**Background**

Technical colleges teach robot programming in ordinary classrooms, which have neither safety fences nor compressed air. We build training equipment to order, mostly one or two units per college, and now need a wheeled training cart that carries a four-axis SCARA arm, its controller and a tablet pendant. One cart serves several rooms. We expect to make 60 a year.

**Goals**

- Reach 400 mm, payload 3 kg, position repeated within 0.05 mm.
- At least 120 mm of vertical travel over the worktop with the bare tool shaft.
- A pick-and-place cycle of two 150° swings and four 120 mm strokes in under 10 s.
- Worktop 750 to 950 mm above the floor, for students who stand.
- The arm stops when somebody comes too close, and its state can be seen across the room.
- Drive parts can be exchanged with hand tools and come from catalogues.
- A gripper and practice pieces are stowed on board.

**Constraints**

- Passes a doorway 900 mm wide and 2,000 mm high, and fits a lift car 1,100 mm wide and 1,400 mm deep.
- 100 kg at most; one person pushes it, and it stands firmly on uneven floors.
- Single-phase 220 V, 1,260 W at most.
- The colleges' grippers clamp on a 16 mm shaft with a flat and work both ways on 6 bar air through 4 mm tubes. A stop or power cut must not drop the workpiece.
- ISO 10218 applies. Indoor use.
- Works cost up to €15,000 a cart, with no more than €25,000 for dedicated tooling.
- Our workshop saws, mills, turns, welds, prints, routes and works sheet metal. Suppliers offer sand, gravity, pressure and investment casting, forging, extrusion, plastic and rubber moulding, thermoforming, spinning, coating, circuit boards and automation parts.

## Design

## What an open classroom asks

1. **Speed is limited first.** Without a fence, the controller holds every axis to a quarter of what its drive can do: 185°/s at the shoulder, 200°/s at the elbow, 300 mm/s in the lift. The cycle then takes 2 × 150/185 + 4 × 120/300 = 3.2 s at steady speed, which leaves over 6 s for acceleration and gripping.
2. **Load cases.** I estimate the outer link with its drives at 7 kg, centred 280 mm from the shoulder. With 3 kg at 400 mm the base sees 7 × 9.81 × 0.28 + 3 × 9.81 × 0.4 = 31 N m of tilt, and 2 N m more from the inner link. Inertia about the shoulder is 3 × 0.4² + 7 × 0.28² = 1.0 kg m², or about 1.2 with inner link and rotor. For wheeling I take a 60 N push at the top of the cart.

## A light cart with a firm place for the arm

3. **Frame of slotted aluminium profile, 30 mm square.** Its section of about 400 mm² weighs 1.1 kg/m. Welded steel tube of 30 × 30 × 2 weighs 1.7 kg/m and needs a welding jig. The slots also take brackets without drilling.
4. **Heavy units low, arm amidships.** Controller and cabinet stand on the bottom rails. The shoulder is 485 mm behind the front edge, so full reach ends 85 mm inside it. At the rear edge the arm would leave the front half unused.
5. **The arm stands on metal.** Bolted through the 4 mm laminate worktop, it would settle as the laminate creeps. A 25 mm aluminium plate between two 60 × 60 bearers has two pads that rise through the worktop and stand 0.3 mm proud. Four M8 screws on a 120 mm square hold the base; the tilt puts 33/0.12 = 275 N on a pair.
6. **Scanner in front, panel behind.** A 270° safety scanner watches the front and the forward part of both sides. An acrylic panel closes the back, which it can't see. A three-tier light shows the arm's state.

## Four axes with little play

7. **Strain-wave reducers, 50:1, for shoulder and elbow.** A planetary gearbox with 3 arcmin of play would let the tool move 400 × 0.00087 = 0.35 mm, seven times the target. The roll axis does use one, because its play turns the part but hardly shifts it.
8. **The elbow motor sits on the elbow.** In the base it would need a belt through the inner link. That would take 0.8 kg off the elbow, or 0.8 × 0.2² = 0.03 kg m²: 3% of the inertia, for an added stretchy element.
9. **One ball screw spline lifts and turns the tool.** Its two nuts turn and the motors stay put. A separate slide would carry roll motor and gearbox, 1.0 kg, besides the 3 kg payload. The shaft is 16 mm, as the grippers require.

| Axis | Needed, reaching speed in 0.2 s (lift 0.1 s) | Drive gives, rated / peak |
|---|---|---|
| Shoulder | 1.2 × 3.2/0.2 = 19 N m | 33 / 73 N m |
| Elbow | 0.3 × 3.5/0.2 = 5 N m | 21 / 44 N m |
| Lift | 3.5 kg × (9.8 + 3) = 45 N, and about 30 N to spin up nut, pulleys and rotor | 110 / 330 N |
| Roll | 0.01 × 13/0.2 = 0.7 N m | 2.9 / 8.6 N m |

The shoulder motor could give 1.27 × 50 = 64 N m before losses, so the reducer sets the rating. Its crossed roller bearing carries the 33 N m of tilt, still to be compared with the maker's limit. The lift brake holds 0.32 × 2π/0.016 = 126 N against 34 N of weight. The roll has no brake, so only its drive's friction keeps the shaft from turning down through the held nut, with 34 × 0.016/2π = 0.09 N m; that is to be tested. Friction is no safe hold above a student's hand, so the roll motor needs a brake like the lift's; with its 34 mm the motor would end 425 mm above the base's underside, 5 mm through the hood's top. How far hood, harness bracket and conduit must rise is to be worked out. The roll belt pulls 8.6/0.0286 = 300 N at peak; with as much again for preload that is 600 N, against the gearbox's 780 N.

10. **Soft hard stops.** The loaded arm brings ½ × 1.2 × 3.2² ≈ 6 J to the shoulder stop. A 12 mm hardened pin in a polyurethane buffer, 30 mm across and 18 high, meets a screw head just past ±142°. I estimate it stops at 145.4°, or at 146° if the motor drives on; the link would meet the conduit fitting at 146.9°. So narrow a gap needs a test.

## One mould, and no more

11. **Tooling money goes where it shows.** The hood is moulded in ABS with its screw posts; thermoforming wouldn't form those. Base and inner link are sand-cast in A356, which needs only patterns and core boxes. Milled from solid, the base would start as a 14 kg block. Pressure-casting dies won't pay at 60 a year.
12. **The outer link's chassis is milled from 6061 plate.** The roll belt runs in a channel within its thickness.

## Holding the part when power fails

13. **Air on board.** A small compressor feeds a 5/2 valve that stays where its last pulse put it, with a non-return valve in the inlet. A spring-return valve would switch over at a stop and could open the gripper.
14. **Power and cables.** Controller 1,000 VA, compressor 200 W and 24 V supply 40 W make 1,240 W. A splitter on the controller's back feeds controller and compressor; both run on 220 V, so a transformer would only add 9 kg and its losses. One 14 mm cable runs along the left rails to a 42-pole connector behind the base; the harness crosses to the hood in a 29 mm conduit. Leads in the base hang in loops, so the rear panel comes out 150 mm with them still plugged in.

## Making

- Frame members: 6063 profile, sawn, drilled and tapped in jigs, anodised.
- Arm plate, chassis, nut bracket, roll plate: 6061, milled.
- Base and inner link: cast with 3 mm of stock on the underside, then milled and painted.
- Hood: 2.5 mm walls, 0.6° draft, sprue in its flat top.
- Cabinet: 1.5 mm aluminium, welded; covers and most brackets 2 mm steel; laser-cut, bent where needed, mostly powder-coated.
- Adapters, collars, nut cover: turned. Large pulleys: turned from toothed stock.
- Worktop routed from phenolic laminate; back panel laser-cut; corner guards printed in ASA.
- Bought: motors, reducers, gearbox, screw spline, belts, controller, pendant, scanner, light, valve, compressor, mains splitter, drawer, castors, levelling feet.

## Assembly and service

1. Slide the lower frame together; add feet and castors.
2. Fit the wired cabinet, controller, splitter, scanner and middle rails with the compressor.
3. Add the top frame with arm plate and valve, then drawer, worktop and back frame.
4. Join each joint motor to its adapter and reducer on the bench. Fit the shoulder drive, then the inner link.
5. Build the outer link, tension its belts by sliding the drives, and add harness bracket and hood. Then screw the elbow drive's output to the inner link from below.
6. Bolt the arm to its pads; add cable cover, guards and pendant.

The hood is held by five screws, and both belts lie under it. The shoulder drive lifts out once the inner link is off.

## Check against the brief

- Reach: met to the front, 200 + 200 = 400 mm; to the sides the working zone ends it sooner. Payload: met by the drives' torques; the load on the screw spline's bearings is to be worked out and tested.
- Repeatability, cycle time: to be tested.
- Vertical travel: met, 143 mm of the 200 mm stroke, where 120 are asked. A gripper's length comes off this.
- Worktop height: met, 831 mm, between 750 and 950.
- Doorway and lift: met, 782 mm wide, 1,777 high, about 1,130 long with the pendant. Scanners at the corners will widen it; the 762 mm frame leaves them 900 − 762 = 138 mm. Wholly beside it they would need 2 × 78 = 156 mm, so they must stand partly before and behind it, and their fit is to be checked.
- Mass: not shown yet; the estimate is 94 kg, to be weighed; controller and compressor alone weigh 19.5 kg. A transformer would add 9 kg, and a cabinet of 1.2 mm steel instead of 1.5 mm aluminium 11.5 − 4.9 = 6.6 kg: 110 kg in all. The second scanner and the roll brake will add 1 kg: 94 + 1 = 95 kg. That leaves 100 − 95 = 5 kg for cables, air tubes, gripper and practice pieces, which the estimate doesn't count and which must be added up.
- One-person pushing, firm stand: four castors and four levelling feet; to be tested.
- Supply: 1,000 + 200 + 40 = 1,240 W by rating, which leaves 1,260 − 1,240 = 20 W for losses, to be tested. Scanners, light, valve and two brakes take 34 W, so a 40 W supply does; one of 60 W would leave nothing for losses.
- Gripper: shaft and tubes met, 16 mm with a flat and two of 4 mm; whether the compressor keeps up 6 bar is to be tested; holding the part through a stop **missed**, as the roll has no brake. The valve's hold on the grip is to be tested.
- Stop for people, ISO 10218: **missed**. The front posts cast shadows on the scan, and somebody beside the rear half isn't seen, yet can reach the arm: a second scanner must be added, at extra cost, and the two must stand outside opposite corners of the frame, so that neither cabinet nor posts hide a leg. Brackets that guard them from knocks, how far out they must detect a person for the arm to stop in time, and how both act on the controller's one stop input, are to be worked out; then the stop is to be tested. The arm can overhang each side by 445 − 381 = 64 mm, partly outside the scanner's view, so the controller's working zone ends at the worktop's edges.
- The zone also bars the cable cover and the arm's base: their tops are at 151 and 160 mm, the raised tool shaft's end at 143.
- State visible: met by the light from all sides. Its lenses begin 1,684 mm above the floor, clear of the upright's 1,680; 215 mm lower, the upright would hide more than half of it from behind. Stowage: the drawer's foam has a bed of 150 × 70 mm for the gripper and six 40 mm holes for practice pieces; the colleges must tell us their grippers' sizes.
- Drive parts from catalogues: missed for the two large pulleys, which are turned to fit. May our workshop supply these two as spares? Exchange with hand tools: to be tested. Both belts loop round the tool shaft, which must be drawn first, and retaining compound holds the shoulder and elbow reducers' inputs on the motor shafts; a way to free them by hand must be found. The encoder battery needs the cable cover off.
- Works cost and tooling: not costed; both must be priced against €15,000 and €25,000. Profile frame, sand castings and a single mould serve it.
- Elbow stop: open. If the motor drives on into it, the buffer is spoilt and must be renewed; a broader buffer, or a torque limit at the end of the range, is to be worked out.

The model that follows has neither the two corner scanners nor the roll brake yet. I won't release it until both are in, the other open points are settled, and the question of the pulleys is answered.

design.py (build123d, millimetres) builds the pieces and their assembly, and ends with product, the parts list, where each made piece names the folder of its shop programs. Its other words: bodies: what moves as one, the first standing still; joins: how the copies of a body hold; joints: a tree, each at 0 in the pose drawn; loose: taken away before the rest moves; stops: copies that meet at the end of a range; couples: gears, screws, belts and cables; cables: drawn only; order: each copy with the way it comes from, and how far; show: about six seconds of the product at work; comes_out: pulls right out; yearly: how many are made in a year; spec: the ratings, loads, sizes and flows of such a product; drives: what moves each axis; tools: tool points with their payload; unit: two parts of one bought reducer or screw. Part 1 of 4:

FILE: design.py
"""SCARA training cart: a four-axis arm of 400 reach and 3 kg payload on a slotted aluminium cart."""

import math
from functools import cache

from build123d import *


# ---- Cart: x across, y from the front face, z from the floor
WIDTH, DEPTH, HEIGHT = 762, 1046, 1680
BAR = 30  # 30-series profile with 8 mm slots
HALF = BAR / 2
SLOT, LIP, SLOT_ROOM, SLOT_DEPTH, CORE = 8.2, 2.2, 16.5, 9, 6.8
KEY_HOLE, END_THREAD, END_CAP = 6.5, 22, 3  # the hex key reaches each end screw through a hole
UNDERSIDE, MIDDLE, FRAME_TOP = 97, 552, 827
SHELF = UNDERSIDE + BAR
SIDE_X, SPAN = WIDTH / 2 - HALF, WIDTH - 2 * BAR
BACK_Y = DEPTH - BAR
CROSS_Y, REAR_RAIL_Y, TOP_Z = 243, BACK_Y - HALF, FRAME_TOP - HALF
TOP_BEARER_X, BOTTOM_BEARER_X = 125, 95
WORKTOP = 4
TABLE = FRAME_TOP + WORKTOP
BEARER_SLOTS = [s * TOP_BEARER_X + e for s in (-1, 1) for e in (-HALF, HALF)]
WORKTOP_SCREWS_ALONG = [(x, y) for x in (-SIDE_X, *BEARER_SLOTS, SIDE_X) for y in (CROSS_Y + BAR, 636)] + [(-SIDE_X, CROSS_Y), (SIDE_X, CROSS_Y)]
WORKTOP_SCREWS_ACROSS = [(0, HALF), (0, CROSS_Y)] + [(x, REAR_RAIL_Y) for x in (-SIDE_X, *BEARER_SLOTS, SIDE_X)]
BEARER_NOTCH, NOTCH_FACE = 76, 0.5  # the top bearers' lower half ends behind the drawer
ARM_PLATE, ARM_PLATE_X, ARM_PLATE_HALF, ARM_PLATE_SCREWS = 25, (-90, 62), TOP_BEARER_X - BAR, (-74, -14, 46)  # between the top bearers
ARM_PLATE_POCKETS, ARM_PLATE_SKIN = [(40, 160, 9, (x, 0)) for x in (-44, 16)], 6
PAD_R, PAD_PROUD, PAD_GAP = 10, 0.3, 1  # its two pads stand through the worktop, so that the base is bolted to metal
CABLE_HOLE = (0, 800, 70, 110)  # under the cable cover
GUARD, GUARD_LEG, GUARD_LIP, GUARD_DROP = 10, 55, 24, 16
SPLICE, SPLICE_LENGTH, SPLICE_HOLES = 5, 200, (-80, -35, 35, 80)
FOOT_PLATE, FOOT_LEG, FOOT_AT, CASTOR_AT, BOSS_HEIGHT = 10, 132, 19, 80, 40
FOOT_SCREWS, SOLE = (58, 116), 2
WHEEL, TRAIL = 56, 20
PANEL, PANEL_Y, PANEL_INSET, PANEL_GAP = 4, DEPTH - 9, 13, 1
PANEL_Z, SIDE_CLIP_Z = (FRAME_TOP + 2 * BAR, HEIGHT - END_CAP - BAR), 1292
GUSSET, GUSSET_DEPTH, GUSSET_SCREW = 52, 14, 43
LIGHT_Z, LIGHT_D, LIGHT_OFF = 1496, 50, 28  # so high that the lenses clear the upright
LIGHT_FLANGE, LIGHT_FLANGE_SCREWS = (50, 62, 4), [(x, z) for x in (-20.5, 20.5) for z in (12, 40)]
LIGHT_PLATE, LIGHT_SCREWS, LIGHT_NOTCH = 3, (26, 50), (8, 16)  # between the flange and the upright
LIGHT_CABLE = 5
LIGHT_BUSH, CELL_BUSH = (LIGHT_CABLE, 6.5), (8, 11)  # grommets, bore and hole; the cell's passes its plug, 7.3 across corners
LENS_Z, LENS, LENS_PITCH, LIGHT_CAP = 188, 13, 29.5, 21

# ---- Equipment
SHEET = 2  # brackets and covers; inside bend radius the same
CABINET = (676, 190, 382)
CABINET_SHEET, CABINET_BEND, CABINET_RETURN, LID_RIM, TRAY_RIM = 1.5, 1.5, 36, 16, 12
CABINET_BACK = DEPTH - 4
LID_SCREWS = [(x, z) for x in (-320, 320) for z in (22, CABINET[2] - 22)]
CABINET_FLOOR_SCREWS = [(-250, BACK_Y + HALF), (250, BACK_Y + HALF), (BOTTOM_BEARER_X, 890)]
LID_CUP, LID_CUP_FLOOR, LID_PANEL_HOLES = (22, 4), 1.5, [(x, -168) for x in (-50, 136)]
BACKPLATE, BACKPLATE_SCREWS = (480, 240), [(x, z) for x in (-225, 225) for z in (-105, 105)]
DIN_RAIL, DIN_SCREWS, EARTH_STUD = 400, (-190, 190), (-180, -80)
GLANDS = [(x, -155) for x in (-190, -230, -270, -310)]  # in the floor, ahead of the castor: cord, splitter, I/O and stack light
ISOLATOR_AT = (-100, 290)  # in the left wall
LID_STUD, LID_LOOP = (-100, 150), (150, -135)  # the lid's earth lead lies in a loop out to there on the floor
ISOLATOR_POLES = [(x, y) for y in (-12, 12) for x in (-10, 10)]
MAINS_PLUG, MAINS_PLUG_AT = 37, (-355, 740)
CONTROLLER, CONTROLLER_AT = (425, 283, 135), ((BOTTOM_BEARER_X - SIDE_X) / 2, 122, SHELF)
CONTROLLER_SCREWS = [(s * (BOTTOM_BEARER_X + SIDE_X) / 2, y) for s in (-1, 1) for y in (25, 258)]
SPLITTER, SPLITTER_AT, SPLITTER_SCREWS, SPLITTER_PORTS = (84, 40, 26), (-75, 112), (-50, 50), (-26, 0, 26)  # on the controller's back: x, and z from the rails
LOOM_D, CLIP_BLOCK, LOOM_Y, FRAME_LUG_Y = 14, 3, 805, 850  # the manipulator cable beside the rails, and the frame's earth
LOOM_OFF = CLIP_BLOCK + LOOM_D / 2
LIGHT_GROMMET = (HALF - SIDE_X + CLIP_BLOCK + LIGHT_CABLE / 2, 980)  # the light's cable comes up beside the left rails and through the worktop's corner
SCANNER_BACK, SCANNER_SCREW_X, SCANNER_SCREW_Z, SCANNER_FOOT_Y = 110, 24, 28, 34
COMPRESSOR_SCREWS = (70, 185, 300)
VALVE_Y, VALVE_SCREWS, VALVE_OUTLETS, VALVE_PORT, VALVE_INLET = 825, (-66, 66), (8, -8), (22, 12), 42  # on the right top bearer
DRAWER, DRAWER_FRONT, DRAWER_Y = (322, 324, 104), 12, 6
DRAWER_SCREWS = [(x, y) for x in (-140, 140) for y in (HALF, CROSS_Y)]
PENDANT, PENDANT_AT = (215, 270), (273.5, -78, 650)
HOLDER_X, HOLDER_WIDTH, HOLDER_SCREW, HOOK_Y, HOOK_Z, HOOK_LIP = 291, 66, 21, -32, 752, 18
HANGER_WIDTH, HORN, HOLDER_SPARE = 52, 10, -12
PENDANT_CABLE, COIL_R, COIL_Y, PENDANT_CLIP_Z = 7, 60, (-15, 25), 420  # the spare cable hangs coiled behind the pendant
COIL_HOOK, COIL_HOOK_AT = (20, 52, 14), (235, 704)  # width, reach and lip; x and z of its arm

# ---- Arm: X forward from each link's own axis, heights from the base's underside
ARM_Y, INNER, OUTER, STROKE = 485, 200, 200, 200
SHOULDER_RANGE, ELBOW_RANGE, ROLL_RANGE = 142, 147, 360
BASE_R, BASE_TOP, BASE_FLANGE, BASE_WALL, BASE_REAR, BASE_HALF = 58, 160, 16, 5, -160, 70
BASE_BOLTS = [(x, y) for x in (46, -74) for y in (-60, 60)]  # four M8 on a 120 square
BASE_DOWELS, BASE_DOWEL, DOWEL_PROUD = [(-14, y) for y in (-62, 62)], (6, 20), 8  # in a hole and a slot under the flange
BOLT_SEAT, SPOT_FACE, BASE_THREAD = BASE_FLANGE - 2, 18, 18
LOCATING_STEP = (BASE_R - 4, BASE_R + 20, -46, 46, 5)  # a milled step under the front edge
CONDUIT_X, CONDUIT_D, CONDUIT_THREAD, FITTING_HEIGHT = -124, 29, 32, 48
REAR_PANEL, REAR_PANEL_Z, REAR_WINDOW = (122, 124), 83, (96, 104)
REAR_SCREWS = [(y, z) for y in (-55, 55) for z in (-54, 54)]
SOCKET_Z, SOCKET_CUTOUT, SOCKET_FLANGE, SOCKET_LENGTH = -28, (60, 35), 4.5, 106  # bulkhead housing of size 10B, EN 175301-801
SOCKET_SCREWS = [(s * 83 / 2, t * 32 / 2) for s in (-1, 1) for t in (-1, 1)]
AIR_PORTS, AIR_TUBE_D, AIR_THREAD, AIR_UNION = [(37, 41), (16, 41)], 4, 12, 16  # bulkhead unions M12 x 1 for 4 mm tube
BASE_STUD, HOOD_STUD = (-20, 41), (54, 36)  # earth, on the rear panel and under the harness plate
BUNDLE, BASE_TIE, HOOD_TIE = 22.2, (0, 141), 16  # the harness is tied to a post at each end of the conduit
TIE_PAD, TIE_SEAT = BASE_REAR + 15, (7.5, 5)  # the base's post stands on a pad over the window, and its screw's head is sunk under the panel
PANEL_PULL = 150  # the leads' service loops let the rear panel out so far
BATTERY_BOARD, BATTERY_BOARD_Z, CELL_GROMMET = (70, 30), 12, (-1, 41)
BATTERY, BATTERY_EAR, BATTERY_SCREWS = (54, 17, 18), 3, [(x, BATTERY_BOARD_Z) for x in (-32, 32)]  # outside the rear panel, under the cable cover
BRAKE_BOARD, BRAKE_BOARD_X, BOARD, BOARD_INSET, STANDOFF = (40, 56), 66, 1.6, 4, 8
ENCODER_PLUGS, TRUNK_PLUG, CELL_PLUG = [(x, 9) for x in (-19.5, -6.5, 6.5, 19.5)], (-14, -9), (21, -9)  # on the battery board
FEED_PLUG, BUTTON_PLUG, COIL_PLUG = (-12, 13), (-12, 0), (-12, -13)  # on the brake board
LINK_Z, LINK_R = (180, 212), (50, 42)
CHASSIS_Z, HOOD_TOP, HOOD_WALL, DRAFT = (220, 249), 420, 2.5, 0.6  # the hood's walls lean by the draft
OUTER_PLAN = [(0, 0, 55), (140, 0, 66), (OUTER, 0, 45)]
TIER_PLAN = [(0, 0, 48.5), (126, 0, 51.5), (OUTER, 0, 33.5)]
TIER_LINE = [(250, 350), (184, 360, 110), (120, HOOD_TOP, 28), (-70, HOOD_TOP)]  # side views of the hood's two sweeping tops
LEDGE_LINE = [(250, 311), (166, 332, 165), (104, HOOD_TOP - 1.5, 20), (-70, HOOD_TOP - 1.5)]
HOOD_SIDE_SCREW, HOOD_SIDE_SEAT, HOOD_NOSE_SCREW, HOOD_NOSE_SEAT = (163, 56), 272, OUTER + 38.5, 307
HOOD_TOP_SCREWS = [(70, -36), (70, 36)]
USER_PORTS = [(36, y) for y in (-33, -11, 11, 33)]
QUILL_D, QUILL_BORE, QUILL_Z, LEAD = 16, 8, (143, 520), 16
COLLAR, COLLAR_D, BUFFER = 9, 28, 7
COLLAR_SLIT, COLLAR_SCREW, COLLAR_SEAT, COLLAR_RECESS = 1.5, 11, 4, 5.8
# Strain-wave units: flange, body, output, bolt circle and size, output circle, size and count, wave generator, length, adapter
SIZE_20 = dict(flange=93, body=72, output=56, circle=82, bolt=5, out_circle=34, out_bolt=6, out_count=8, wave=46, length=38, adapter=93)
SIZE_17 = dict(flange=79, body=63, output=48, circle=71, bolt=4, out_circle=29, out_bolt=5, out_count=6, wave=40, length=37, adapter=96)
RATIO, REDUCER_FLANGE, ADAPTER, LINK_CAP, ELBOW_CIRCLE = 50, 10, 8, 1.5, 88
SEAL, SEAL_GROOVE, SEAL_DEPTH, OUTPUT_SEAL, OUTPUT_RECESS = (54, 1.5), (53.6, 58), 1.2, (16, 1.5), 19.1  # O-rings on both faces of each adapter and on each output
# Servo frames: square, pilot, pilot height, bolt circle, bolt, shaft, shaft length, flange, rotor, DIN 6885 key (width, top, from, to), end thread (size, depth)
FRAME_60 = dict(square=60, pilot=50, rise=3, circle=70, bolt=5, shaft=14, out=30, flange=6, rotor=30, key=(5, 9, 10, 26), tap=(5, 14))
FRAME_40 = dict(square=40, pilot=30, rise=2.5, circle=46, bolt=4, shaft=8, out=25, flange=5, rotor=18, key=(3, 5.2, 10, 24), tap=(3, 10))
GEARBOX = dict(square=42, pilot=35, rise=5.5, circle=50, bolt=3, shaft=13, out=26, shoulder=6.5, length=56, ratio=5, key=(5, 8.5, 9, 24), tap=(5, 12))  # the roll's planetary gearbox
SHOULDER_MOTOR, ELBOW_MOTOR, QUILL_MOTOR, BRAKE, ENCODER = 68, 52, 52, 34, 18
SHOULDER_FACE, ELBOW_FACE, DECK, DECK_REAR, MOTOR_WINDOW = 150, 239, 14, -85, (62, 62, 9)
SHOULDER_OUTPUT, ELBOW_OUTPUT = SHOULDER_FACE + ADAPTER + SIZE_20["length"], ELBOW_FACE - ADAPTER - SIZE_17["length"]
# Hard stops: a hardened pin in a thick buffer under the moving link meets a cap screw's head on the other. They take the loaded arm at
#   the cart's top speed, 6.6 J at the shoulder and 1.9 J at the elbow. The shoulder's head stands on a sleeve, so that the buffer bears over
#   its height: it stops the link at 145.4 degrees, or at 146 with 6.6 kN if the motor drives on at its peak; the conduit fitting is at 146.9.
#   The elbow's buffer stops the outer link before the nut cover meets the inner link, and leaves the elbow adapter its way out.
#   Radius, degrees past the range, pin, its length and depth, buffer, screw, head, spot face
SHOULDER_STOP = dict(r=74, overrun=0.5, d=12, length=40, depth=22, buffer=30, screw=10, head=16, spot=22)
ELBOW_STOP = dict(r=62, overrun=0.5, d=10, length=24, depth=17, buffer=28, screw=8, head=13, spot=15)
PIN_PRESS, STOP_SEAT, STOP_WASHER, STOP_SLEEVE, ELBOW_HEAD_THREAD = 0.02, 1.5, 2, 8, 20
# Zero marks, to find the motor's turn again: shoulder and elbow have a notch in the rear rim over a tick; the lift's zero is the lower
#   collar on its buffer, and the roll's the quill's flat facing the elbow
TICK, TICK_DEPTH, TICK_TRAVEL, SHOULDER_TICK, ELBOW_TICK, ELBOW_NOTCH = 2, 1, 6, [(-53, 0)], [(INNER - 59, 0)], (3, 8)
# Ball screw spline, 16 x 16: flanged outer rings and their nuts
NUT_BODY, NUT_FLANGE, NUT_FLANGE_T, NUT_CIRCLE, NUT_RING, NUT_NOSE = 48, 64, 6, 56, 21, 10
SPLINE_NUT, SCREW_NUT = dict(d=36, tail=31, length=50, circle=30), dict(d=32, tail=32, length=40, circle=25)
SPLINE_SEAT, SCREW_SEAT, NUT_BOSS_Z, BRACKET_R, BRACKET_PLATE, BRACKET_END = 221, 280, 213, (33, 41), 9, -8
SPLINE_FACE, SCREW_FACE = SPLINE_SEAT + NUT_FLANGE_T + NUT_NOSE, SCREW_SEAT - NUT_FLANGE_T - NUT_NOSE
COVER_CIRCLE, COVER_FLANGE_T, BRACKET_CIRCLE = 64, 11.5, 74
# Belt stages: pitch, driving teeth, driven teeth, length, width, lower edge, and the driven pulley's flange and its seat
LIFT_STAGE = dict(pitch=3, driver=48, driven=48, length=396, width=10, z=255, flange=50, seat=38)
ROLL_STAGE = dict(pitch=5, driver=18, driven=36, length=400, width=15, z=232, flange=62, seat=44)
PITCH_LINE, GROOVE = {3: 0.38, 5: 0.57}, {3: (1.7, 1.15), 5: (3, 1.95)}  # by pitch: GT profile, groove width and depth
LIFT_ANGLE, ROLL_ANGLE, PULLEY_WEB, PULLEY_HUB = 166, 192, 6, 20
BELT_PLAY, FLANGE_SHEET, FLANGE_BEVEL, ROLLED_LIP = 0.5, 1, 0.5, (1, 0.6)  # on these upright shafts each belt runs on a flange under both pulleys
LIFT_PLATE, ROLL_PLATE, PILLAR, TENSION, BELT_FITTING, GEARBOX_SEAT = 4, 8, 20, 3, 10, (6, 3.3)
LIFT_PILLARS, ROLL_SCREWS = [(52, 11), (50, 45), (112, 53)], [(43, -42), (102, -52), (72, -1)]  # all outside their belts' loops
HARNESS_HALF, HARNESS_LEG, HARNESS_FOOT, HARNESS_SCREW, HARNESS_TOP = 33, 13, 49, 44, HOOD_TOP - 3.5
COVER_FRONT, COVER_HALF, COVER_HEIGHT, COVER_ARC, COVER_FLANGE = -165, 50, 151, (-266, 213), 20
COVER_SCREWS = (-219, -449)
HATCH, HATCH_AT, HATCH_SCREWS = (122, 52), (-379, 32), [(x, z) for x in (-51, 51) for z in (-16, 16)]

CLEAR = {3: 3.4, 4: 4.5, 5: 5.5, 6: 6.6, 8: 9}
PITCH = {3: 0.5, 4: 0.7, 5: 0.8, 6: 1, 8: 1.25, 10: 1.5, 12: 1.75}
CLINCH = {4: (5.4, 7.9, 2), 6: (8.7, 11, 4)}  # self-clinching nuts: hole, body and height
ORIGIN = [(0, 0)]
CUT = Mode.SUBTRACT


# ---- Places worked out from the sizes
def polar(r, angle, centre=(0, 0)):
    return centre[0] + r * math.cos(math.radians(angle)), centre[1] + r * math.sin(math.radians(angle))


def circle_of(d, count, start=0, centre=(0, 0)):
    return [polar(d / 2, start + 360 * k / count, centre) for k in range(count)]


def tip_radius(pitch, teeth):
    return pitch * teeth / (2 * math.pi) - PITCH_LINE[pitch]


def centres(stage):
    """The distance between the pulleys that a belt of the stage's length gives."""
    a, b = (stage["pitch"] * stage[k] / math.pi for k in ("driver", "driven"))
    free = stage["length"] - math.pi * (a + b) / 2
    return (free + math.sqrt(free**2 - 2 * (b - a) ** 2)) / 4


def stop_places(stop, reach, centre=(0, 0)):
    """Where the two screw heads stand that the buffer meets just past the range."""
    angle = reach + stop["overrun"] + 2 * math.degrees(math.asin((stop["buffer"] + stop["head"]) / 4 / stop["r"]))
    return [polar(stop["r"], s * angle, centre) for s in (-1, 1)]


def board_holes(size):
    return [(s * (size[0] / 2 - BOARD_INSET), t * (size[1] / 2 - BOARD_INSET)) for s in (-1, 1) for t in (-1, 1)]


def reducer_bolts(size):
    return circle_of(size["circle"], 8, 22.5)


def output_bolts(size, centre=(0, 0)):
    return circle_of(size["out_circle"], size["out_count"], 0, centre)


def motor_bolts(frame, centre=(0, 0)):
    return circle_of(frame["circle"], 2 if frame is FRAME_40 else 4, 45, centre)


QUILL = (OUTER, 0)
LIFT_AT = polar(centres(LIFT_STAGE), LIFT_ANGLE, QUILL)
ROLL_AT = polar(centres(ROLL_STAGE), ROLL_ANGLE, QUILL)
NUT_BOLTS, COVER_BOLTS = circle_of(NUT_CIRCLE, 6), [polar(COVER_CIRCLE / 2, a) for a in (-150, -30, 30, 150)]
BRACKET_BOLTS = [polar(BRACKET_CIRCLE / 2, a) for a in (-90, -45, 45, 90)]
BRACKET_DOWELS = [polar(BRACKET_CIRCLE / 2, a) for a in (-68, 68)]
SHOULDER_HEADS, ELBOW_HEADS = stop_places(SHOULDER_STOP, SHOULDER_RANGE), stop_places(ELBOW_STOP, ELBOW_RANGE, (INNER, 0))
ELBOW_BOLTS = circle_of(ELBOW_CIRCLE, 8, 22.5)
HOOD_SIDE_SCREWS = [(HOOD_SIDE_SCREW[0], s * HOOD_SIDE_SCREW[1]) for s in (-1, 1)]
HARNESS_SCREWS = [(x, s * HARNESS_SCREW) for x in (-6, 6) for s in (-1, 1)]
PANEL_SCREWS = [(i * (SPAN / 2 - PANEL_INSET), z) for i in (-1, 0, 1) for z in (PANEL_Z[0] + PANEL_INSET, SIDE_CLIP_Z, PANEL_Z[1] - PANEL_INSET) if i or z != SIDE_CLIP_Z]
COVER_BOLTS_IN_WORKTOP = [(s * (COVER_HALF + COVER_FLANGE / 2 + 1), ARM_Y - x) for s in (-1, 1) for x in COVER_SCREWS]


def moved(points, by):
    return [(x + by[0], y + by[1]) for x, y in points]


# ---- Sketches and features
def outline(corners):
    """A closed outline through (x, y), or (x, y, radius) where the corner is round."""
    with BuildSketch() as sketch:
        with BuildLine():
            ends = []
            for before, here, after in zip([corners[-1], *corners], corners, [*corners[1:], corners[0]]):
                p, r = Vector(here[:2]), here[2] if len(here) > 2 else 0
                a, b = (Vector(before[:2]) - p).normalized(), (Vector(after[:2]) - p).normalized()
                half = math.radians(a.get_angle(b)) / 2
                back = r / math.tan(half)
                ends.append((p + a * back, p + b * back))
                if r:
                    ThreePointArc(p + a * back, p + (a + b).normalized() * (r / math.sin(half) - r), p + b * back)
            for (_, start), (end, _) in zip(ends, [*ends[1:], ends[0]]):
                if (end - start).length > 1e-6:
                    Line(start, end)
        make_face()
    face = sketch.sketch.face()
    return face if face.normal_at().Z > 0 else -face


def hull(circles, grow=0):
    """The outline that a band takes round circles (x, y, r), listed anticlockwise."""
    circles = [(x, y, r + grow) for x, y, r in circles]
    pairs = list(zip(circles, [*circles[1:], circles[0]]))
    normals = [math.degrees(math.atan2(b[1] - a[1], b[0] - a[0]) - math.acos((a[2] - b[2]) / math.dist(a[:2], b[:2]))) for a, b in pairs]
    with BuildSketch() as sketch:
        with BuildLine():
            for (a, b), before, normal in zip(pairs, [normals[-1], *normals], normals):
                ThreePointArc(*(polar(a[2], before + (normal - before) % 360 * k / 2, a) for k in range(3)))
                Line(polar(a[2], normal, a), polar(b[2], normal, b))
        make_face()
    return sketch.sketch.face()


def pear(plan, grow=0):
    """The outline round a rear, a middle and a front circle on one line."""
    return hull([*plan, plan[1]], grow)


def oblong(x0, x1, y0, y1, r=0):
    return outline([(x0, y0, r), (x1, y0, r), (x1, y1, r), (x0, y1, r)])


def centred(w, h, r=0, at=(0, 0)):
    return oblong(at[0] - w / 2, at[0] + w / 2, at[1] - h / 2, at[1] + h / 2, r)


def both_sides(half):
    """Corners on the +y side, from front to rear, and their mirror image."""
    return [*half, *((c[0], -c[1], *c[2:]) for c in half[::-1])]


def beside(line, distance):
    """The corners of a line moved to its left, each with the way it turns there (positive: left)."""
    points = [Vector(p) for p in line]
    ways = [(b - a).normalized() for a, b in zip(points, points[1:])]
    return [(tuple(p + Vector(0, 0, 1).cross(a + b) * distance / (1 + a.dot(b)))[:2], a.cross(b).Z) for p, a, b in zip(points, [ways[0], *ways], [*ways, ways[-1]])]


def strip(line, thickness=SHEET, radius=SHEET):
    """The section of a sheet bent along a line, with the metal on the line's left."""
    near = [(*p, (radius + thickness * (turn > 0)) * bool(turn)) for p, turn in beside(line, 0)]
    far = [(*p, (radius + thickness * (turn < 0)) * bool(turn)) for p, turn in beside(line, thickness)]
    return outline(near + far[::-1])


XZ = Plane((0, 0, 0), (1, 0, 0), (0, -1, 0))  # sketch in x and z; its height is -y
YZ = Plane.YZ  # sketch in y and z; its height is x


def prism(face, z0, z1, mode=Mode.ADD, on=Plane.XY, taper=0):
    return extrude(on.offset(z0) * face, abs(z1 - z0), dir=on.z_dir * math.copysign(1, z1 - z0), taper=taper, mode=mode)


def block(x0, x1, y0, y1, z0, z1, mode=Mode.ADD):
    with Locations(((x0 + x1) / 2, (y0 + y1) / 2, (z0 + z1) / 2)):
        Box(abs(x1 - x0), abs(y1 - y0), abs(z1 - z0), mode=mode)


def boss(d, z0, z1, at=ORIGIN, on=Plane.XY, mode=Mode.ADD):
    with Locations(*(on.location * Pos(x, y, (z0 + z1) / 2) for x, y in at)):
        Cylinder(d / 2, abs(z1 - z0), mode=mode)


def holes(d, z0, z1, at=ORIGIN, on=Plane.XY):
    boss(d, z0, z1, at, on, CUT)


def tapped(d, face, end, at=ORIGIN, on=Plane.XY):
    """Blind threads from a face, with the tap drill's hole three pitches deeper."""
    holes(d, face, end, at, on)
    holes(d - PITCH[d], face, end + math.copysign(3 * PITCH[d], end - face), at, on)


def reamed(d, face, end, at):
    """Blind dowel holes, with the drill's hole a little deeper."""
    holes(d, face, end, at)
    holes(round(d) - 0.2, face, end + math.copysign(0.6, end - face), at)


def slots(d, travel, z0, z1, at):
    for x, y in at:
        prism(hull([(x - travel / 2, y, d / 2), (x + travel / 2, y, d / 2)]), z0, z1, CUT)


def turned(profile, mode=Mode.ADD):
    """Revolves corners (radius, z) about the z axis."""
    revolve(XZ * outline(profile), Axis.Z, mode=mode)


def lead_in(d, z, way, size=0.5, at=ORIGIN):
    """Chamfers the mouth of a bore at z that opens up (1) or down (-1)."""
    with Locations(*(Pos(x, y, z - way * size / 2) * Rot(90 - 90 * way, 0, 0) for x, y in at)):
        Cone(d / 2, d / 2 + size, size, mode=CUT)


def keyed_shaft(unit, z0):
    """A shaft from z0 to its end, with its key and its end thread."""
    (width, top, *ends), (d, depth) = unit["key"], unit["tap"]
    boss(unit["shaft"], z0, unit["out"])
    block(0, top, -width / 2, width / 2, *ends)
    holes(d, unit["out"] - depth, unit["out"])


def keyed_bore(unit, z0, z1):
    width, top = unit["key"][:2]
    holes(unit["shaft"] + 0.02, z0, z1)
    block(0, top + 0.2, -width / 2 - 0.01, width / 2 + 0.01, z0, z1, CUT)


def radial(angle):
    """Like YZ, with its height along a radius at the angle."""
    return YZ.rotated((0, 0, angle))


def hexagon(flats):
    return outline(circle_of(flats / math.cos(math.radians(30)), 6))


def rim(part, end):
    """The outer edges of a part's lowest (0) or highest (-1) flat face."""
    return part.faces().filter_by(Plane.XY).sort_by(Axis.Z)[end].outer_wire().edges()


def threads(d, z0, z1, at=ORIGIN, male=False, pitch=None, on=Plane.XY):
    return [{"male": male, "d": d, "pitch": pitch or PITCH[d], "from": tuple(on.from_local_coords((x, y, z0))), "to": tuple(on.from_local_coords((x, y, z1)))} for x, y in at]


# ---- Frame
def core_grid(cores):
    rows = (-HALF, HALF)
    return [(x, y) for x in (rows if cores == 4 else [0]) for y in (rows if cores > 1 else [0])]


def profile(cores):
    """The slotted section, with one core, two along y, or four."""
    groove = outline(both_sides([(1, SLOT / 2), (-LIP, SLOT / 2), (-LIP, SLOT_ROOM / 2), (-5.2, SLOT_ROOM / 2), (-SLOT_DEPTH, 4.45)]))
    hollow = outline(both_sides([(12.8, 4.45), (9, 4.45), (4.45, 9), (-4.45, 9), (-9, 4.45), (-12.8, 4.45)]))
    xs, ys = (sorted(set(row)) for row in zip(*core_grid(cores)))
    with BuildSketch() as section:
        RectangleRounded(BAR * len(xs), BAR * len(ys), 2)
        with Locations(*(Pos(s * HALF * len(xs), y) * Rot(0, 0, 90 - 90 * s) for s in (-1, 1) for y in ys), *(Pos(x, s * HALF * len(ys)) * Rot(0, 0, 90 * s) for s in (-1, 1) for x in xs)):
            add(groove, mode=CUT)
        with Locations(*core_grid(cores)):
            Circle(CORE / 2, mode=CUT)
        if cores == 2:
            add(hollow, mode=CUT)
        if cores == 4:
            with PolarLocations(HALF, 4):
                add([hollow, oblong(-HALF, 0, -9, 9)], mode=CUT)
    return section.sketch.face()


MIDDLE_KEYS = [MIDDLE - SHELF + e for e in (-HALF, HALF)]
BOTTOM_KEYS = [HALF - END_CAP, DEPTH - HALF - END_CAP]
BEARER_START = CROSS_Y + HALF
UPRIGHT = HEIGHT - END_CAP - FRAME_TOP
# Length, cores, tapped ends (0 the start, 1 the far end), and key holes along x and along y
MEMBERS = {
    "Bottom side rail": dict(length=DEPTH - 2 * END_CAP, cores=1, ends=(), x=BOTTOM_KEYS, y=BOTTOM_KEYS),
    "Top side rail": dict(length=BACK_Y - BAR - END_CAP, cores=1, ends=(1,), x=[HALF - END_CAP, CROSS_Y - END_CAP], y=[HALF - END_CAP]),
    "Cross rail": dict(length=SPAN, cores=1, ends=(0, 1), x=[], y=[]),
    "Bottom cross rail": dict(length=SPAN, cores=1, ends=(0, 1), x=[SPAN / 2 + BOTTOM_BEARER_X], y=[]),
    "Bearer rail": dict(length=SPAN, cores=1, ends=(0, 1), x=[SPAN / 2 + x for x in BEARER_SLOTS], y=[]),
    "Rear top rail": dict(length=WIDTH - 2 * END_CAP, cores=1, ends=(), x=[WIDTH / 2 - END_CAP + x for x in BEARER_SLOTS], y=[], bolts=[HALF - END_CAP, WIDTH - END_CAP - HALF]),
    "Front post": dict(length=FRAME_TOP - BAR - SHELF, cores=1, ends=(0, 1), x=MIDDLE_KEYS, y=MIDDLE_KEYS),
    "Rear post": dict(length=FRAME_TOP - SHELF, cores=1, ends=(0,), x=MIDDLE_KEYS, y=MIDDLE_KEYS, bolts=[TOP_Z - SHELF], counterbore=(14, SLOT_DEPTH + 0.5)),
    "Middle cross rail": dict(length=SPAN, cores=2, ends=(0, 1), x=[], y=[]),
    "Middle side rail": dict(length=DEPTH - 2 * BAR, cores=2, ends=(0, 1), x=[], y=[]),
    "Top bearer": dict(length=BACK_Y - BAR - BEARER_START, cores=4, ends=(0, 1), x=[], y=[ARM_Y - x - BEARER_START for x in ARM_PLATE_SCREWS], notch=BEARER_NOTCH),
    "Bottom bearer": dict(length=DEPTH - 2 * BAR, cores=1, ends=(0, 1), x=[], y=[]),
    "Upright": dict(length=UPRIGHT, cores=1, ends=(), x=[HALF, HALF + BAR, UPRIGHT - HALF], y=[]),
}


def core_places(name):
    """The cores that take end screws: of four, the upper two."""
    return [(x, y) for x, y in core_grid(MEMBERS[name]["cores"]) if x >= 0]


@cache
def make_member(name):
    """A length of slotted profile along z, with its end threads and cross holes."""
    size = MEMBERS[name]
    with BuildPart() as member:
        prism(profile(size["cores"]), 0, size["length"])
        for end in size["ends"]:
            holes(8, end * size["length"], abs(end * size["length"] - END_THREAD), core_places(name))
        for z in size["x"]:
            holes(KEY_HOLE, -BAR, BAR, [(0, z)], YZ)
        for z in size["y"]:
            holes(KEY_HOLE, -BAR, BAR, [(core_places(name)[0][0], z)], XZ)
        for z in size.get("bolts", ()):
            holes(CLEAR[8], -BAR, BAR, [(0, z)], YZ)
            if "counterbore" in size:
                holes(size["counterbore"][0], HALF - size["counterbore"][1], HALF, [(0, z)], YZ)
        if "notch" in size:
            block(-BAR, NOTCH_FACE, -BAR, BAR, 0, size["notch"], CUT)
    return member.part


@cache
def make_end_cap():
    """Its ribbed peg is drawn plain"""
    with BuildPart() as cap:
        prism(centred(BAR, BAR, 2), 0, END_CAP)
        boss(CORE + 0.08, -6, 0)
        holes(8, END_CAP - 1, END_CAP)
    return cap.part


@cache
def make_hammer_nut():
    """Drops into the slot and locks by a quarter turn; z = 0 is the profile's face."""
    with BuildPart() as nut:
        boss(15.6, -LIP - 3, -LIP)
        block(-3.9, 3.9, -8, 8, -SLOT_DEPTH, 0, Mode.INTERSECT)
        boss(7.8, -LIP, -0.6)
        holes(6, -SLOT_DEPTH, 0)
    return nut.part


def pads(grow=0):
    """The outlines of the arm plate's pads, each under two of the base's bolts."""
    return [hull([(*at, PAD_R) for at in BASE_BOLTS[k::2]], grow) for k in (0, 1)]


def pad_slots():
    return [Pos(0, ARM_Y) * Rot(0, 0, -90) * pad for pad in pads(PAD_GAP)]


@cache
def make_arm_plate():
    """In the arm's coordinates, with z = 0 under the worktop."""
    top, half = WORKTOP + PAD_PROUD, ARM_PLATE_HALF
    with BuildPart() as plate:
        prism(oblong(*ARM_PLATE_X, -half, half, 2), -ARM_PLATE, 0)
        for pad in pads():
            prism(pad, 0, top)
        for pocket in ARM_PLATE_POCKETS:
            prism(centred(*pocket), -ARM_PLATE, -ARM_PLATE_SKIN, CUT)
        tapped(8, top, top - BASE_THREAD, BASE_BOLTS)
        reamed(BASE_DOWEL[0], top, top + DOWEL_PROUD - BASE_DOWEL[1], BASE_DOWELS)
        for s in (-1, 1):
            tapped(8, s * half, s * (half - END_THREAD), [(x, -HALF) for x in ARM_PLATE_SCREWS], XZ)
    return plate.part


@cache
def make_worktop():
    with BuildPart() as top:
        prism(oblong(-WIDTH / 2, WIDTH / 2, 0, BACK_Y, 2), 0, WORKTOP)
        holes(CLEAR[6], 0, WORKTOP, WORKTOP_SCREWS_ALONG + WORKTOP_SCREWS_ACROSS)
        for slot in pad_slots():
            prism(slot, 0, WORKTOP, CUT)
        holes(CLEAR[5], 0, WORKTOP, COVER_BOLTS_IN_WORKTOP)
        holes(LIGHT_BUSH[1], 0, WORKTOP, [LIGHT_GROMMET])
        prism(centred(*CABLE_HOLE[2:], 15, CABLE_HOLE[:2]), 0, WORKTOP, CUT)
    return top.part


@cache
def make_corner_guard():
    """Lies over the worktop's corner, which is its origin."""
    leg, lip = GUARD_LEG - GUARD, GUARD_LIP - GUARD
    with BuildPart() as guard:
        prism(outline([(-GUARD, -GUARD, 6), (leg, -GUARD, 3), (leg, lip, 3), (lip, lip, 4), (lip, leg, 3), (-GUARD, leg, 3)]), -GUARD_DROP, GUARD)
        chamfer(rim(guard, -1), 1.5)
        block(0, GUARD_LEG, 0, GUARD_LEG, -GUARD_DROP, 0, CUT)
    return guard.part


@cache
def make_splice_plate():
    with BuildPart() as plate:
        prism(centred(SPLICE_LENGTH, BAR, 3), 0, SPLICE)
        holes(CLEAR[6], 0, SPLICE, [(x, 0) for x in SPLICE_HOLES])
    return plate.part


@cache
def make_foot_plate():
    """Its origin is the frame's corner, on the plate's underside."""
    with BuildPart() as plate:
        prism(outline([(1, 1, 8), (FOOT_LEG, 1, 4), (FOOT_LEG, 75, 10), (75, FOOT_LEG, 10), (1, FOOT_LEG, 4)]), 0, FOOT_PLATE)
        holes(CLEAR[6], 0, FOOT_PLATE, [p for s in FOOT_SCREWS for p in ((HALF, s), (s, HALF))])
        holes(18.3, 0, FOOT_PLATE, [(FOOT_AT, FOOT_AT)])
        holes(10, 0, FOOT_PLATE, [(CASTOR_AT, CASTOR_AT)])
    return plate.part


FOOT_BOSS = [(7, -BOSS_HEIGHT), (13, -BOSS_HEIGHT), (14, 1 - BOSS_HEIGHT), (16, -4), (16, 0), (9, 0), (9, 5.5), (8.5, 6), (6, 6), (6, 1 - BOSS_HEIGHT)]


@cache
def make_foot_boss():
    with BuildPart() as part:
        turned(FOOT_BOSS)
    return part.part


@cache
def make_levelling_foot():
    with BuildPart() as foot:
        turned([(0, SOLE), (22.5, SOLE), (22.5, SOLE + 2), (9, 10), (7, 14), (6, 14), (6, 80), (0, 80)])
        prism(hexagon(19), 14, 22)
    return foot.part


@cache
def make_foot_sole():
    with BuildPart() as sole:
        boss(44, 0, SOLE)
    return sole.part


CASTOR_TOP = UNDERSIDE - FOOT_PLATE


@cache
def make_castor_stem():
    with BuildPart() as stem:
        turned([(0, -19), (11, -19), (11, -16), (6, -16), (6, -10), (20, -10), (20, -5), (0, -5)])
        prism(hexagon(19), -5, 0)
        boss(10, 0, FOOT_PLATE)
    return stem.part


@cache
def make_castor_fork():
    axle = (TRAIL, WHEEL / 2 - CASTOR_TOP)
    with BuildPart() as fork:
        boss(42, -15.9, -10.1)
        holes(12.1, -16, -10)
        for s in (-1, 1):
            prism(outline([(-16, -15), (16, -15), (axle[0] + 12, axle[1] - 9, 8), (axle[0] - 9, axle[1] - 9, 8)]), s * 11.5, s * 13.5, on=XZ)
        boss(8, -15.5, 15.5, [axle], XZ)
    return fork.part


@cache
def make_castor_wheel():
    with BuildPart() as wheel:
        turned([(4.05, -11.3), (9, -11.3), (9, -8), (19, -8), (19, -10), (WHEEL / 2, -10, 4), (WHEEL / 2, 10, 4), (19, 10), (19, 8), (9, 8), (9, 11.3), (4.05, 11.3)])
    return wheel.part


@cache
def make_back_panel():
    with BuildPart() as panel:
        prism(oblong(PANEL_GAP - SPAN / 2, SPAN / 2 - PANEL_GAP, PANEL_GAP, PANEL_Z[1] - PANEL_Z[0] - PANEL_GAP, 3), 0, PANEL)
        holes(7, 0, PANEL, moved(PANEL_SCREWS, (0, -PANEL_Z[0])))  # wide, so that the sheet can grow with heat
    return panel.part


GUSSET_SLOT = PANEL_Y - BACK_Y - HALF  # from the panel to the middle of the slot


@cache
def make_gusset():
    """Stands in a corner of the back frame; the panel lies on z = 0."""
    with BuildPart() as gusset:
        prism(outline([(0, 0), (GUSSET, 0), (GUSSET, 4), (35, 4), (4, 35), (4, GUSSET), (0, GUSSET)]), 0, GUSSET_DEPTH)
        prism(outline([(3, 3), (32, 3), (3, 32)]), 4, GUSSET_DEPTH, CUT)
        boss(10, 0, GUSSET_DEPTH, [(PANEL_INSET, PANEL_INSET)])
        holes(CLEAR[5], 0, GUSSET_DEPTH, [(PANEL_INSET, PANEL_INSET)])
        holes(CLEAR[6], -4, 4, [(GUSSET_SCREW, GUSSET_SLOT)], XZ)
        holes(CLEAR[6], -4, 4, [(GUSSET_SCREW, GUSSET_SLOT)], YZ)
    return gusset.part


CLIP_SCREW = 14


@cache
def make_panel_clip():
    with BuildPart() as clip:
        prism(outline([(-8, 0), (22, 0), (22, 4), (7, 4), (7, 22, 2), (-8, 22, 2)]), 0, GUSSET_DEPTH)
        holes(CLEAR[5], 0, GUSSET_DEPTH, [(0, PANEL_INSET)])
        holes(CLEAR[6], -4, 4, [(CLIP_SCREW, GUSSET_SLOT)], XZ)
    return clip.part


# ---- Electrical cabinet: y from its back, z from its floor
@cache
def make_cabinet():
    """Back and sides in one."""
    (w, d, h), t = CABINET, CABINET_SHEET
    with BuildPart() as body:
        prism(strip([(w / 2 - CABINET_RETURN, -d), (w / 2, -d), (w / 2, 0), (-w / 2, 0), (-w / 2, -d), (CABINET_RETURN - w / 2, -d)], t, CABINET_BEND), 0, h)
        holes(CLINCH[6][0], d - t, d, LID_SCREWS, XZ)
        holes(CLEAR[4], 0, t, moved(BACKPLATE_SCREWS, (0, h / 2)), XZ)
        holes(22.5, -w / 2, t - w / 2, [ISOLATOR_AT], YZ)
    return body.part


@cache
def make_cabinet_end(floor):
    """A tray that is welded into the cabinet; about its middle."""
    t = CABINET_SHEET
    x, y, relief = CABINET[0] / 2 - t, CABINET[1] / 2 - t, t + CABINET_BEND + 1
    with BuildPart() as tray:
        prism(strip([(-x, TRAY_RIM), (-x, 0), (x, 0), (x, TRAY_RIM)], t, CABINET_BEND), relief - y, y - relief, on=XZ)
        prism(strip([(-y, TRAY_RIM), (-y, 0), (y, 0), (y, TRAY_RIM)], t, CABINET_BEND), relief - x, x - relief, on=YZ)
        if floor:
            holes(CLEAR[6], 0, t, moved(CABINET_FLOOR_SCREWS, (0, CABINET[1] / 2 - CABINET_BACK)))
            holes(16.5, 0, t, moved(GLANDS, (0, CABINET[1] / 2)))
    return tray.part


@cache
def make_cabinet_lid():
    """Its inner face lies on y = 0."""
    (w, _, h), t = CABINET, CABINET_SHEET
    bend = t + CABINET_BEND
    x = w / 2 + bend
    with BuildPart() as lid:
        prism(strip([(-x, LID_RIM), (-x, -t), (x, -t), (x, LID_RIM)], t, CABINET_BEND), 0.5, h - 1)
        prism(strip([(LID_RIM, h + bend), (-t, h + bend), (-t, 10)], t, CABINET_BEND), 1 - w / 2, w / 2 - 1, on=YZ)
        holes(CLEAR[6], 0, t, LID_SCREWS, XZ)
    return lid.part


@cache
def make_lid_panel():
    with BuildPart() as panel:
        prism(centred(2 * LID_SCREWS[-1][0] - 28, CABINET[2] - 12, 3), 0, CABINET_SHEET)
        holes(4, 0, CABINET_SHEET, LID_PANEL_HOLES)
    return panel.part


@cache
def make_lid_cup():
    r, height = LID_CUP[0] / 2, LID_CUP[1]
    with BuildPart() as cup:
        turned([(3.2, 0), (r, 0), (r, height, 2), (6, height), (6, LID_CUP_FLOOR), (3.2, LID_CUP_FLOOR)])
    return cup.part


@cache
def make_backplate():
    with BuildPart() as plate:
        prism(centred(*BACKPLATE, 5), 0, SHEET)
        holes(CLINCH[4][0], 0, SHEET, BACKPLATE_SCREWS + [(x, 0) for x in DIN_SCREWS])
    return plate.part


def hat(play=0):
    """EN 60715 top-hat rail, 35 x 7.5."""
    return outline([(-13.5 - play, -play), (13.5 + play, -play), (13.5 + play, 6.5), (17.5, 6.5), (17.5, 7.5), (-17.5, 7.5), (-17.5, 6.5), (-13.5 - play, 6.5)])


@cache
def make_din_rail():
    with BuildPart() as rail:
        prism(hat(), -DIN_RAIL / 2, DIN_RAIL / 2, on=YZ)
        block(-DIN_RAIL / 2, DIN_RAIL / 2, -12.5, 12.5, 1, 8, CUT)
        holes(CLEAR[4], 0, 1, [(x, 0) for x in DIN_SCREWS])
    return rail.part


# On the rail: place, width, height, depth, poles
MODULES = {"Terminal block": (-140, 62, 56, 46, 10), "Breaker": (-56, 36, 84, 72, 2), "Mains filter": (20, 50, 96, 80, 3), "Power supply": (90, 54, 90, 60, 4)}


@cache
def make_module(name):
    _, w, h, d, poles = MODULES[name]
    with BuildPart() as module:
        block(-w / 2, w / 2, -h / 2, h / 2, 3, d - 16)
        block(-w / 2, w / 2, -h / 4, h / 4, 3, d)
        prism(hat(0.3), -w / 2, w / 2, CUT, YZ)
        holes(4, d - 20, d - 16, [((k + 0.5) * w / poles - w / 2, s * (h / 2 - 7)) for k in range(poles) for s in (-1, 1)])
        if poles == 2:
            block(-14, 14, 2, 9, d, d + 9)
    return module.part


@cache
def make_gland():
    with BuildPart() as gland:
        turned([(5, -8), (8, -8), (8, 0), (7.6, 5.5), (10.6, 5.5), (10.6, 19), (7.6, 25), (5, 25)])
        prism(hexagon(19), 0, 3.5)
        holes(10, -8, 25)
    return gland.part


@cache
def make_isolator():
    """A rotary switch for a 22 mm hole; z = 0 is the wall's inner face."""
    with BuildPart() as switch:
        prism(centred(44, 44, 4), -52, 0)
        boss(22, 0, 9)
        boss(19, 9, 13)
        block(-3, 3, -8.5, 8.5, 13, 26)
        holes(4, -52, -48, ISOLATOR_POLES)
    return switch.part


@cache
def make_earth_stud():
    """A weld stud, drawn in one with its ring lugs, lock washer and nut."""
    with BuildPart() as stud:
        turned([(0, 0), (5.5, 0), (5.5, 3), (2.5, 3), (2.5, 12), (0, 12)])
        prism(hexagon(8), 3, 7.7)
    return stud.part


@cache
def make_earth_lug():
    """A ring lug whose teeth bite through the anodising."""
    with BuildPart() as lug:
        prism(hull([(0, 0, 6), (10, 0, 2.5)]), 0, 1.6)
        boss(4.8, 8, 16, [(0, 2.6)], YZ)
        holes(3, 10, 16, [(0, 2.6)], YZ)
        holes(6.4, 0, 1.6)
    return lug.part


@cache
def make_cable_clip(d):
    """A tie block for the slot, with its tie round a cable of that diameter."""
    with BuildPart() as clip:
        prism(centred(20, 14, 2), 0, CLIP_BLOCK - 0.3)
        boss(SLOT, -LIP - 2, 0)  # its sprung foot is drawn closed
        boss(d + 3, -2.5, 2.5, [(0, CLIP_BLOCK + d / 2)], YZ)
        holes(d + 0.2, -3, 3, [(0, CLIP_BLOCK + d / 2)], YZ)
    return clip.part


@cache
def make_mains_plug():
    """CEE 7/7; the cord enters at z = 0."""
    with BuildPart() as plug:
        turned([(0, 0), (7, 0), (9, 20), (MAINS_PLUG / 2, 38), (MAINS_PLUG / 2, 58), (0, 58)])
        boss(4.8, 58, 77, circle_of(19, 2))
    return plug.part


# ---- Controller: x from its middle, y from its front, z from the rails
SCANNER_FOOT = [(s * SCANNER_SCREW_X - CONTROLLER_AT[0], SCANNER_BACK + SCANNER_FOOT_Y - CONTROLLER_AT[1]) for s in (-1, 1)]
SPLITTER_HOLES = [(SPLITTER_AT[0] + x - CONTROLLER_AT[0], SPLITTER_AT[1]) for x in SPLITTER_SCREWS]


@cache
def make_controller():
    w, d, h = CONTROLLER
    with BuildPart() as case:
        prism(oblong(-w / 2, w / 2, 3, h, 2), -d, 0, on=XZ)
        block(2 - w / 2, w / 2 - 2, 0, 4, 5, h - 2, CUT)
        for s in (-1, 1):
            block(s * (w / 2 - 20), s * (w / 2 + 27), 0, d, 0, 3)
            boss(8, s * w / 2, s * (w / 2 + 2), [(y, z) for y in (22, d - 22) for z in (22, h - 16)], YZ)
        holes(CLEAR[6], 0, 3, CONTROLLER_SCREWS)
        holes(4, h - 10, h, SCANNER_FOOT)
        holes(4, -d, 10 - d, SPLITTER_HOLES, XZ)
        block(w / 2 - 70, w / 2 - 6, d, d + 14, 60, 124)  # fan guard
        holes(16, h - 1, h, [(x, y) for x in (17, 165) for y in (132, 258)])  # blanking plugs
        prism(centred(26, 6, 2, (120, 95)), h - 1, h, CUT)
        boss(6, h, h + 2, [(x, 5) for x in (-200, -56)])  # the front's top screws
    return case.part


VENTS, VENT_PITCH = [((-55, 101), 14, 18, 5, 6), ((34, 22), 18, 23, 2, 11)], 5.2  # first slot, width, pitch, columns, rows


@cache
def make_controller_front():
    w, _, h = CONTROLLER
    with BuildPart() as front:
        block(2 - w / 2, w / 2 - 2, 0, 4, 5, h - 2)
        for x in (-205, -182):  # option card slots
            block(x, x + 18, -2, 0, 10, h - 12)
        block(2 - w / 2, -158, -12, 0, h - 12, h - 8)
        for z in (22, 46, 70, 96):  # network and USB sockets
            block(-150, -136, 0, 3, z, z + 14, CUT)
        for (x, z), width, pitch, columns, rows in VENTS:
            with Locations(*((x + pitch * i, 1.5, z + VENT_PITCH * j) for i in range(columns) for j in range(rows))):
                Box(width, 3, VENT_PITCH / 2, mode=CUT)
        boss(7, 0, 2, [(-120, 12), (14, 12), (203, 14), (-120, h - 18), (85, h - 18), (-100, 100), (-80, 102), (-80, 116), (78, 73), (35, 86), (-136, 117)], XZ)
        prism(centred(14, 16, 2, (-120, 94)), 0, 3, on=XZ)  # service socket
        boss(14, 0, 6, [(-126, 48)], XZ)  # earth post
    return front.part


@cache
def make_controller_ports():
    with BuildPart() as plate:
        block(128, 210, -2, 0, 52, 130)
        block(134, 162, -2, -0.5, 62, 122, CUT)
        for z, height in ((66, 8), (80, 14), (100, 8)):
            block(170, 200, -9, -2, z, z + height)
        boss(7, 2, 8, [(205, 122)], XZ)  # its screws
        boss(4, 2, 3.5, [(x, 58) for x in (136, 205)], XZ)
    return plate.part


ROBOT_PLUG, ROBOT_PLUG_ENTRY, PENDANT_PLUG, PENDANT_PLUG_ENTRY = (-36, 48), (74, -50), (184, 42), (24, -44)

@cache
def make_controller_plug():
    """The manipulator cable's chamfered hood, with its lever and the slit clamp of its side entry."""
    (x, z), (mouth, y) = ROBOT_PLUG, ROBOT_PLUG_ENTRY
    with BuildPart() as plug:
        prism(outline([(-16, z - 25), (-16, z + 25), (-64, z + 25), (-75, z + 14), (-75, z - 14), (-64, z - 25)]), x - 36, x + 48, on=YZ)
        prism(outline([(x - 36, -48), (x - 8, -75), (x - 36, -75)]), z - 25, z + 25, CUT)
        prism(centred(112, 58, 6, ROBOT_PLUG), 0, 16, on=XZ)
        boss(46, x + 48, x + mouth, [(y, z)], YZ)
        holes(28, x + mouth - 3, x + mouth, [(y, z)], YZ)
        holes(LOOM_D, x + mouth - 12, x + mouth, [(y, z)], YZ)
        block(x + mouth - 12, x + mouth, y - 23, y, z - 14, z - 11, CUT)
        prism(outline([(x - 52, -6, 4), (x - 52, -42, 6), (x + 4, -42, 6), (x + 22, -6, 4)]), z + 29, z + 32)  # lever
        boss(9, z + 29, z + 35, [(x + 8, -12)])
    return plug.part


@cache
def make_pendant_plug():
    """An elbow plug with its coupling ring."""
    (x, z), (mouth, y) = PENDANT_PLUG, PENDANT_PLUG_ENTRY
    with BuildPart() as plug:
        boss(32, 2, 18, [PENDANT_PLUG], XZ)
        boss(18, 0, 2, [PENDANT_PLUG], XZ)
        boss(24, 18, -y, [PENDANT_PLUG], XZ)
        with Locations((x, y, z)):
            Sphere(12.5)
        boss(23, x, x + mouth, [(y, z)], YZ)
        holes(16, x + mouth - 2, x + mouth, [(y, z)], YZ)
        holes(PENDANT_CABLE, x + mouth - 10, x + mouth, [(y, z)], YZ)
    return plug.part


@cache
def make_splitter():
    """On its foot, with the mains inlet and two outlets on top; about its middle."""
    w, h, d = SPLITTER
    with BuildPart() as splitter:
        prism(centred(2 * SPLITTER_SCREWS[1] + 12, 14, 3), 0, 3)
        holes(CLEAR[4], 0, 3, [(x, 0) for x in SPLITTER_SCREWS])
        prism(centred(w, h, 3), 0, d)
    return splitter.part


# ---- Laser scanner: y from its back, z from its underside
SCANNER, SCANNER_SCREWS = (74, 82, 46), [(s * SCANNER_SCREW_X, SCANNER_SCREW_Z) for s in (-1, 1)]


@cache
def make_scanner():
    w, d, h = SCANNER
    with BuildPart() as body:
        prism(oblong(-w / 2, w / 2, -d, 0, 4), 0, h)
        block(-31, 31, -d, 1 - d, 6, h - 6, CUT)
        for s in (-1, 1):  # notches for side brackets
            block(s * (w / 2 - 4), s * w / 2, -8, 0, 15, 26, CUT)
        holes(4, 0, 10, SCANNER_SCREWS, XZ)
        boss(4, w / 2 - 4, w / 2 + 6, [(-4, 20)], YZ)  # stud in the right notch
    return body.part


@cache
def make_scanner_display():
    with BuildPart() as display:
        block(-31, 31, -SCANNER[1], 1 - SCANNER[1], 6, SCANNER[2] - 6)
        block(-9, 9, -SCANNER[1] - 1, -SCANNER[1], 19, 28)
    return display.part


@cache
def make_scanner_window():
    with BuildPart() as head:
        prism(centred(SCANNER[0] - 2, SCANNER[1] - 2, 4), 0, 3)
        turned([(0, 3), (28, 3), (28, 12), (25, 12), (25, 16), (39, 35), (39, 42, 3), (32, 45), (30, 45), (28, 50, 2), (0, 50)])
    return head.part


@cache
def make_scanner_bracket():
    with BuildPart() as bracket:
        prism(strip([(0, SCANNER[2] - 4), (0, 0), (SCANNER_FOOT_Y + 10, 0)]), -34, 34, on=YZ)
        holes(CLEAR[4], -SHEET, 0, SCANNER_SCREWS, XZ)
        holes(CLEAR[4], 0, SHEET, [(x, SCANNER_FOOT_Y) for x, _ in SCANNER_SCREWS])
    return bracket.part


# ---- Compressor: x from the middle of the rail that carries it, z from that rail's top
@cache
def make_receiver():
    with BuildPart() as tank:
        block(-184, -20, 36, 330, -105, 80)
        fillet(tank.edges(), 4)
        block(-20, 12, 46, 322, 0, 4)
        block(-20, -16, 46, 322, 4, 16)
        holes(CLEAR[6], 0, 4, [(0, y) for y in COMPRESSOR_SCREWS])
    return tank.part


@cache
def make_pump():
    with BuildPart() as pump:
        block(-176, -32, 44, 190, 80, 88)
        prism(oblong(-170, -76, 50, 270, 4), 88, 200)
        block(-170, -76, 190, 270, 80, 88)
        boss(7, -32, -29, [(140, 84)], YZ)
    return pump.part


@cache
def make_regulator():
    with BuildPart() as regulator:
        block(-76, -46, 195, 235, 104, 164)
        boss(42, -200, -150, [(-55, 128)], XZ)  # filter
        boss(32, -150, -138, [(-55, 128)], XZ)
        boss(34, -46, -30, [(222, 116)], YZ)  # gauge
        boss(22, -76, -8, [(236, 150)], YZ)  # knob
        boss(10, 164, 174, [(-54, 214)])
    return regulator.part


@cache
def make_valve():
    """On its foot, with the outlets up and the inlet's non-return valve between two silencers below. Its spool stays where the last pulse put it."""
    reach, z = VALVE_PORT
    with BuildPart() as valve:
        prism(centred(2 * VALVE_SCREWS[1] + 18, 20, 3), 0, 3)
        holes(CLEAR[6], 0, 3, [(x, 0) for x in VALVE_SCREWS])
        block(-26, 26, -14, 14, 3, 21)
        prism(centred(112, 20, 2), 3, 19)  # the two coils
        boss(9, -reach, 0, [(x, z) for x in VALVE_OUTLETS], XZ)
        holes(AIR_TUBE_D + 0.2, -reach, 6 - reach, [(x, z) for x in VALVE_OUTLETS], XZ)
        boss(11, 0, reach, [(x, z) for x in (-17, 17)], XZ)
        boss(13, 0, VALVE_INLET, [(0, z)], XZ)
        holes(6.2, VALVE_INLET - 6, VALVE_INLET, [(0, z)], XZ)
        boss(5, 19, 22, [(x, 0) for x in (-31, 31)])  # buttons that shift the spool by hand, to take a part out after a stop
    return valve.part


# ---- Drawer: y from the housing's mouth, z from its top
@cache
def make_drawer_housing():
    w, d, h = DRAWER
    with BuildPart() as housing:
        block(-w / 2, w / 2, 0, d, -h, 0)
        block(2 - w / 2, w / 2 - 2, 0, d - 2, -h, -2, CUT)
        for s in (-1, 1):  # slide rails
            block(s * (w / 2 - 2), s * (w / 2 - 9), 0, d - 2, -70, -45)
        holes(CLEAR[6], -2, 0, moved(DRAWER_SCREWS, (0, -DRAWER_Y)))
    return housing.part


FOAM, FOAM_Z = (292, 306, 20), 4 - DRAWER[2]


@cache
def make_drawer():
    w, d, h = DRAWER
    with BuildPart() as drawer:
        prism(oblong(-w / 2, w / 2, -h - 2, -2, 4), 0, DRAWER_FRONT, on=XZ)
        block(3 - w / 2, w / 2 - 3, 0, d - 6, 2 - h, -10)
        block(-FOAM[0] / 2, FOAM[0] / 2, 10, 10 + FOAM[1], FOAM_Z, 0, CUT)
        for s in (-1, 1):
            block(s * w / 2, s * (w / 2 - 9.2), 0, d, -70.1, -45, CUT)
        prism(outline([(-56, -32, 14), (56, -32, 14), (48, -88, 22), (-48, -88, 22)]), DRAWER_FRONT, DRAWER_FRONT + 3, on=XZ)
        prism(oblong(-42, 42, -72, -40, 5), -6, DRAWER_FRONT + 3, CUT, XZ)
    return drawer.part


@cache
def make_foam_insert():
    """Holds the gripper, its fingers and the practice blocks."""
    with BuildPart() as foam:
        prism(centred(*FOAM[:2], 2), 0, FOAM[2])
        prism(centred(70, 150, 8, (-80, 40)), 0, FOAM[2], CUT)
        prism(centred(220, 40, 8, (0, -100)), 0, FOAM[2], CUT)
        holes(40, 0, FOAM[2], [(x, y) for x in (20, 90) for y in (-25, 40, 105)])
    return foam.part


# ---- Pendant: from the middle of its face
HANGER = (HOLDER_X - PENDANT_AT[0], HOOK_Y - PENDANT_AT[1], HOOK_Z - PENDANT_AT[2])
SCREEN, KEY_STRIP, STOP_AT = (150, 228, 2, (-16, 0)), (32, 256, 8, (82, 0)), (-10, 22)
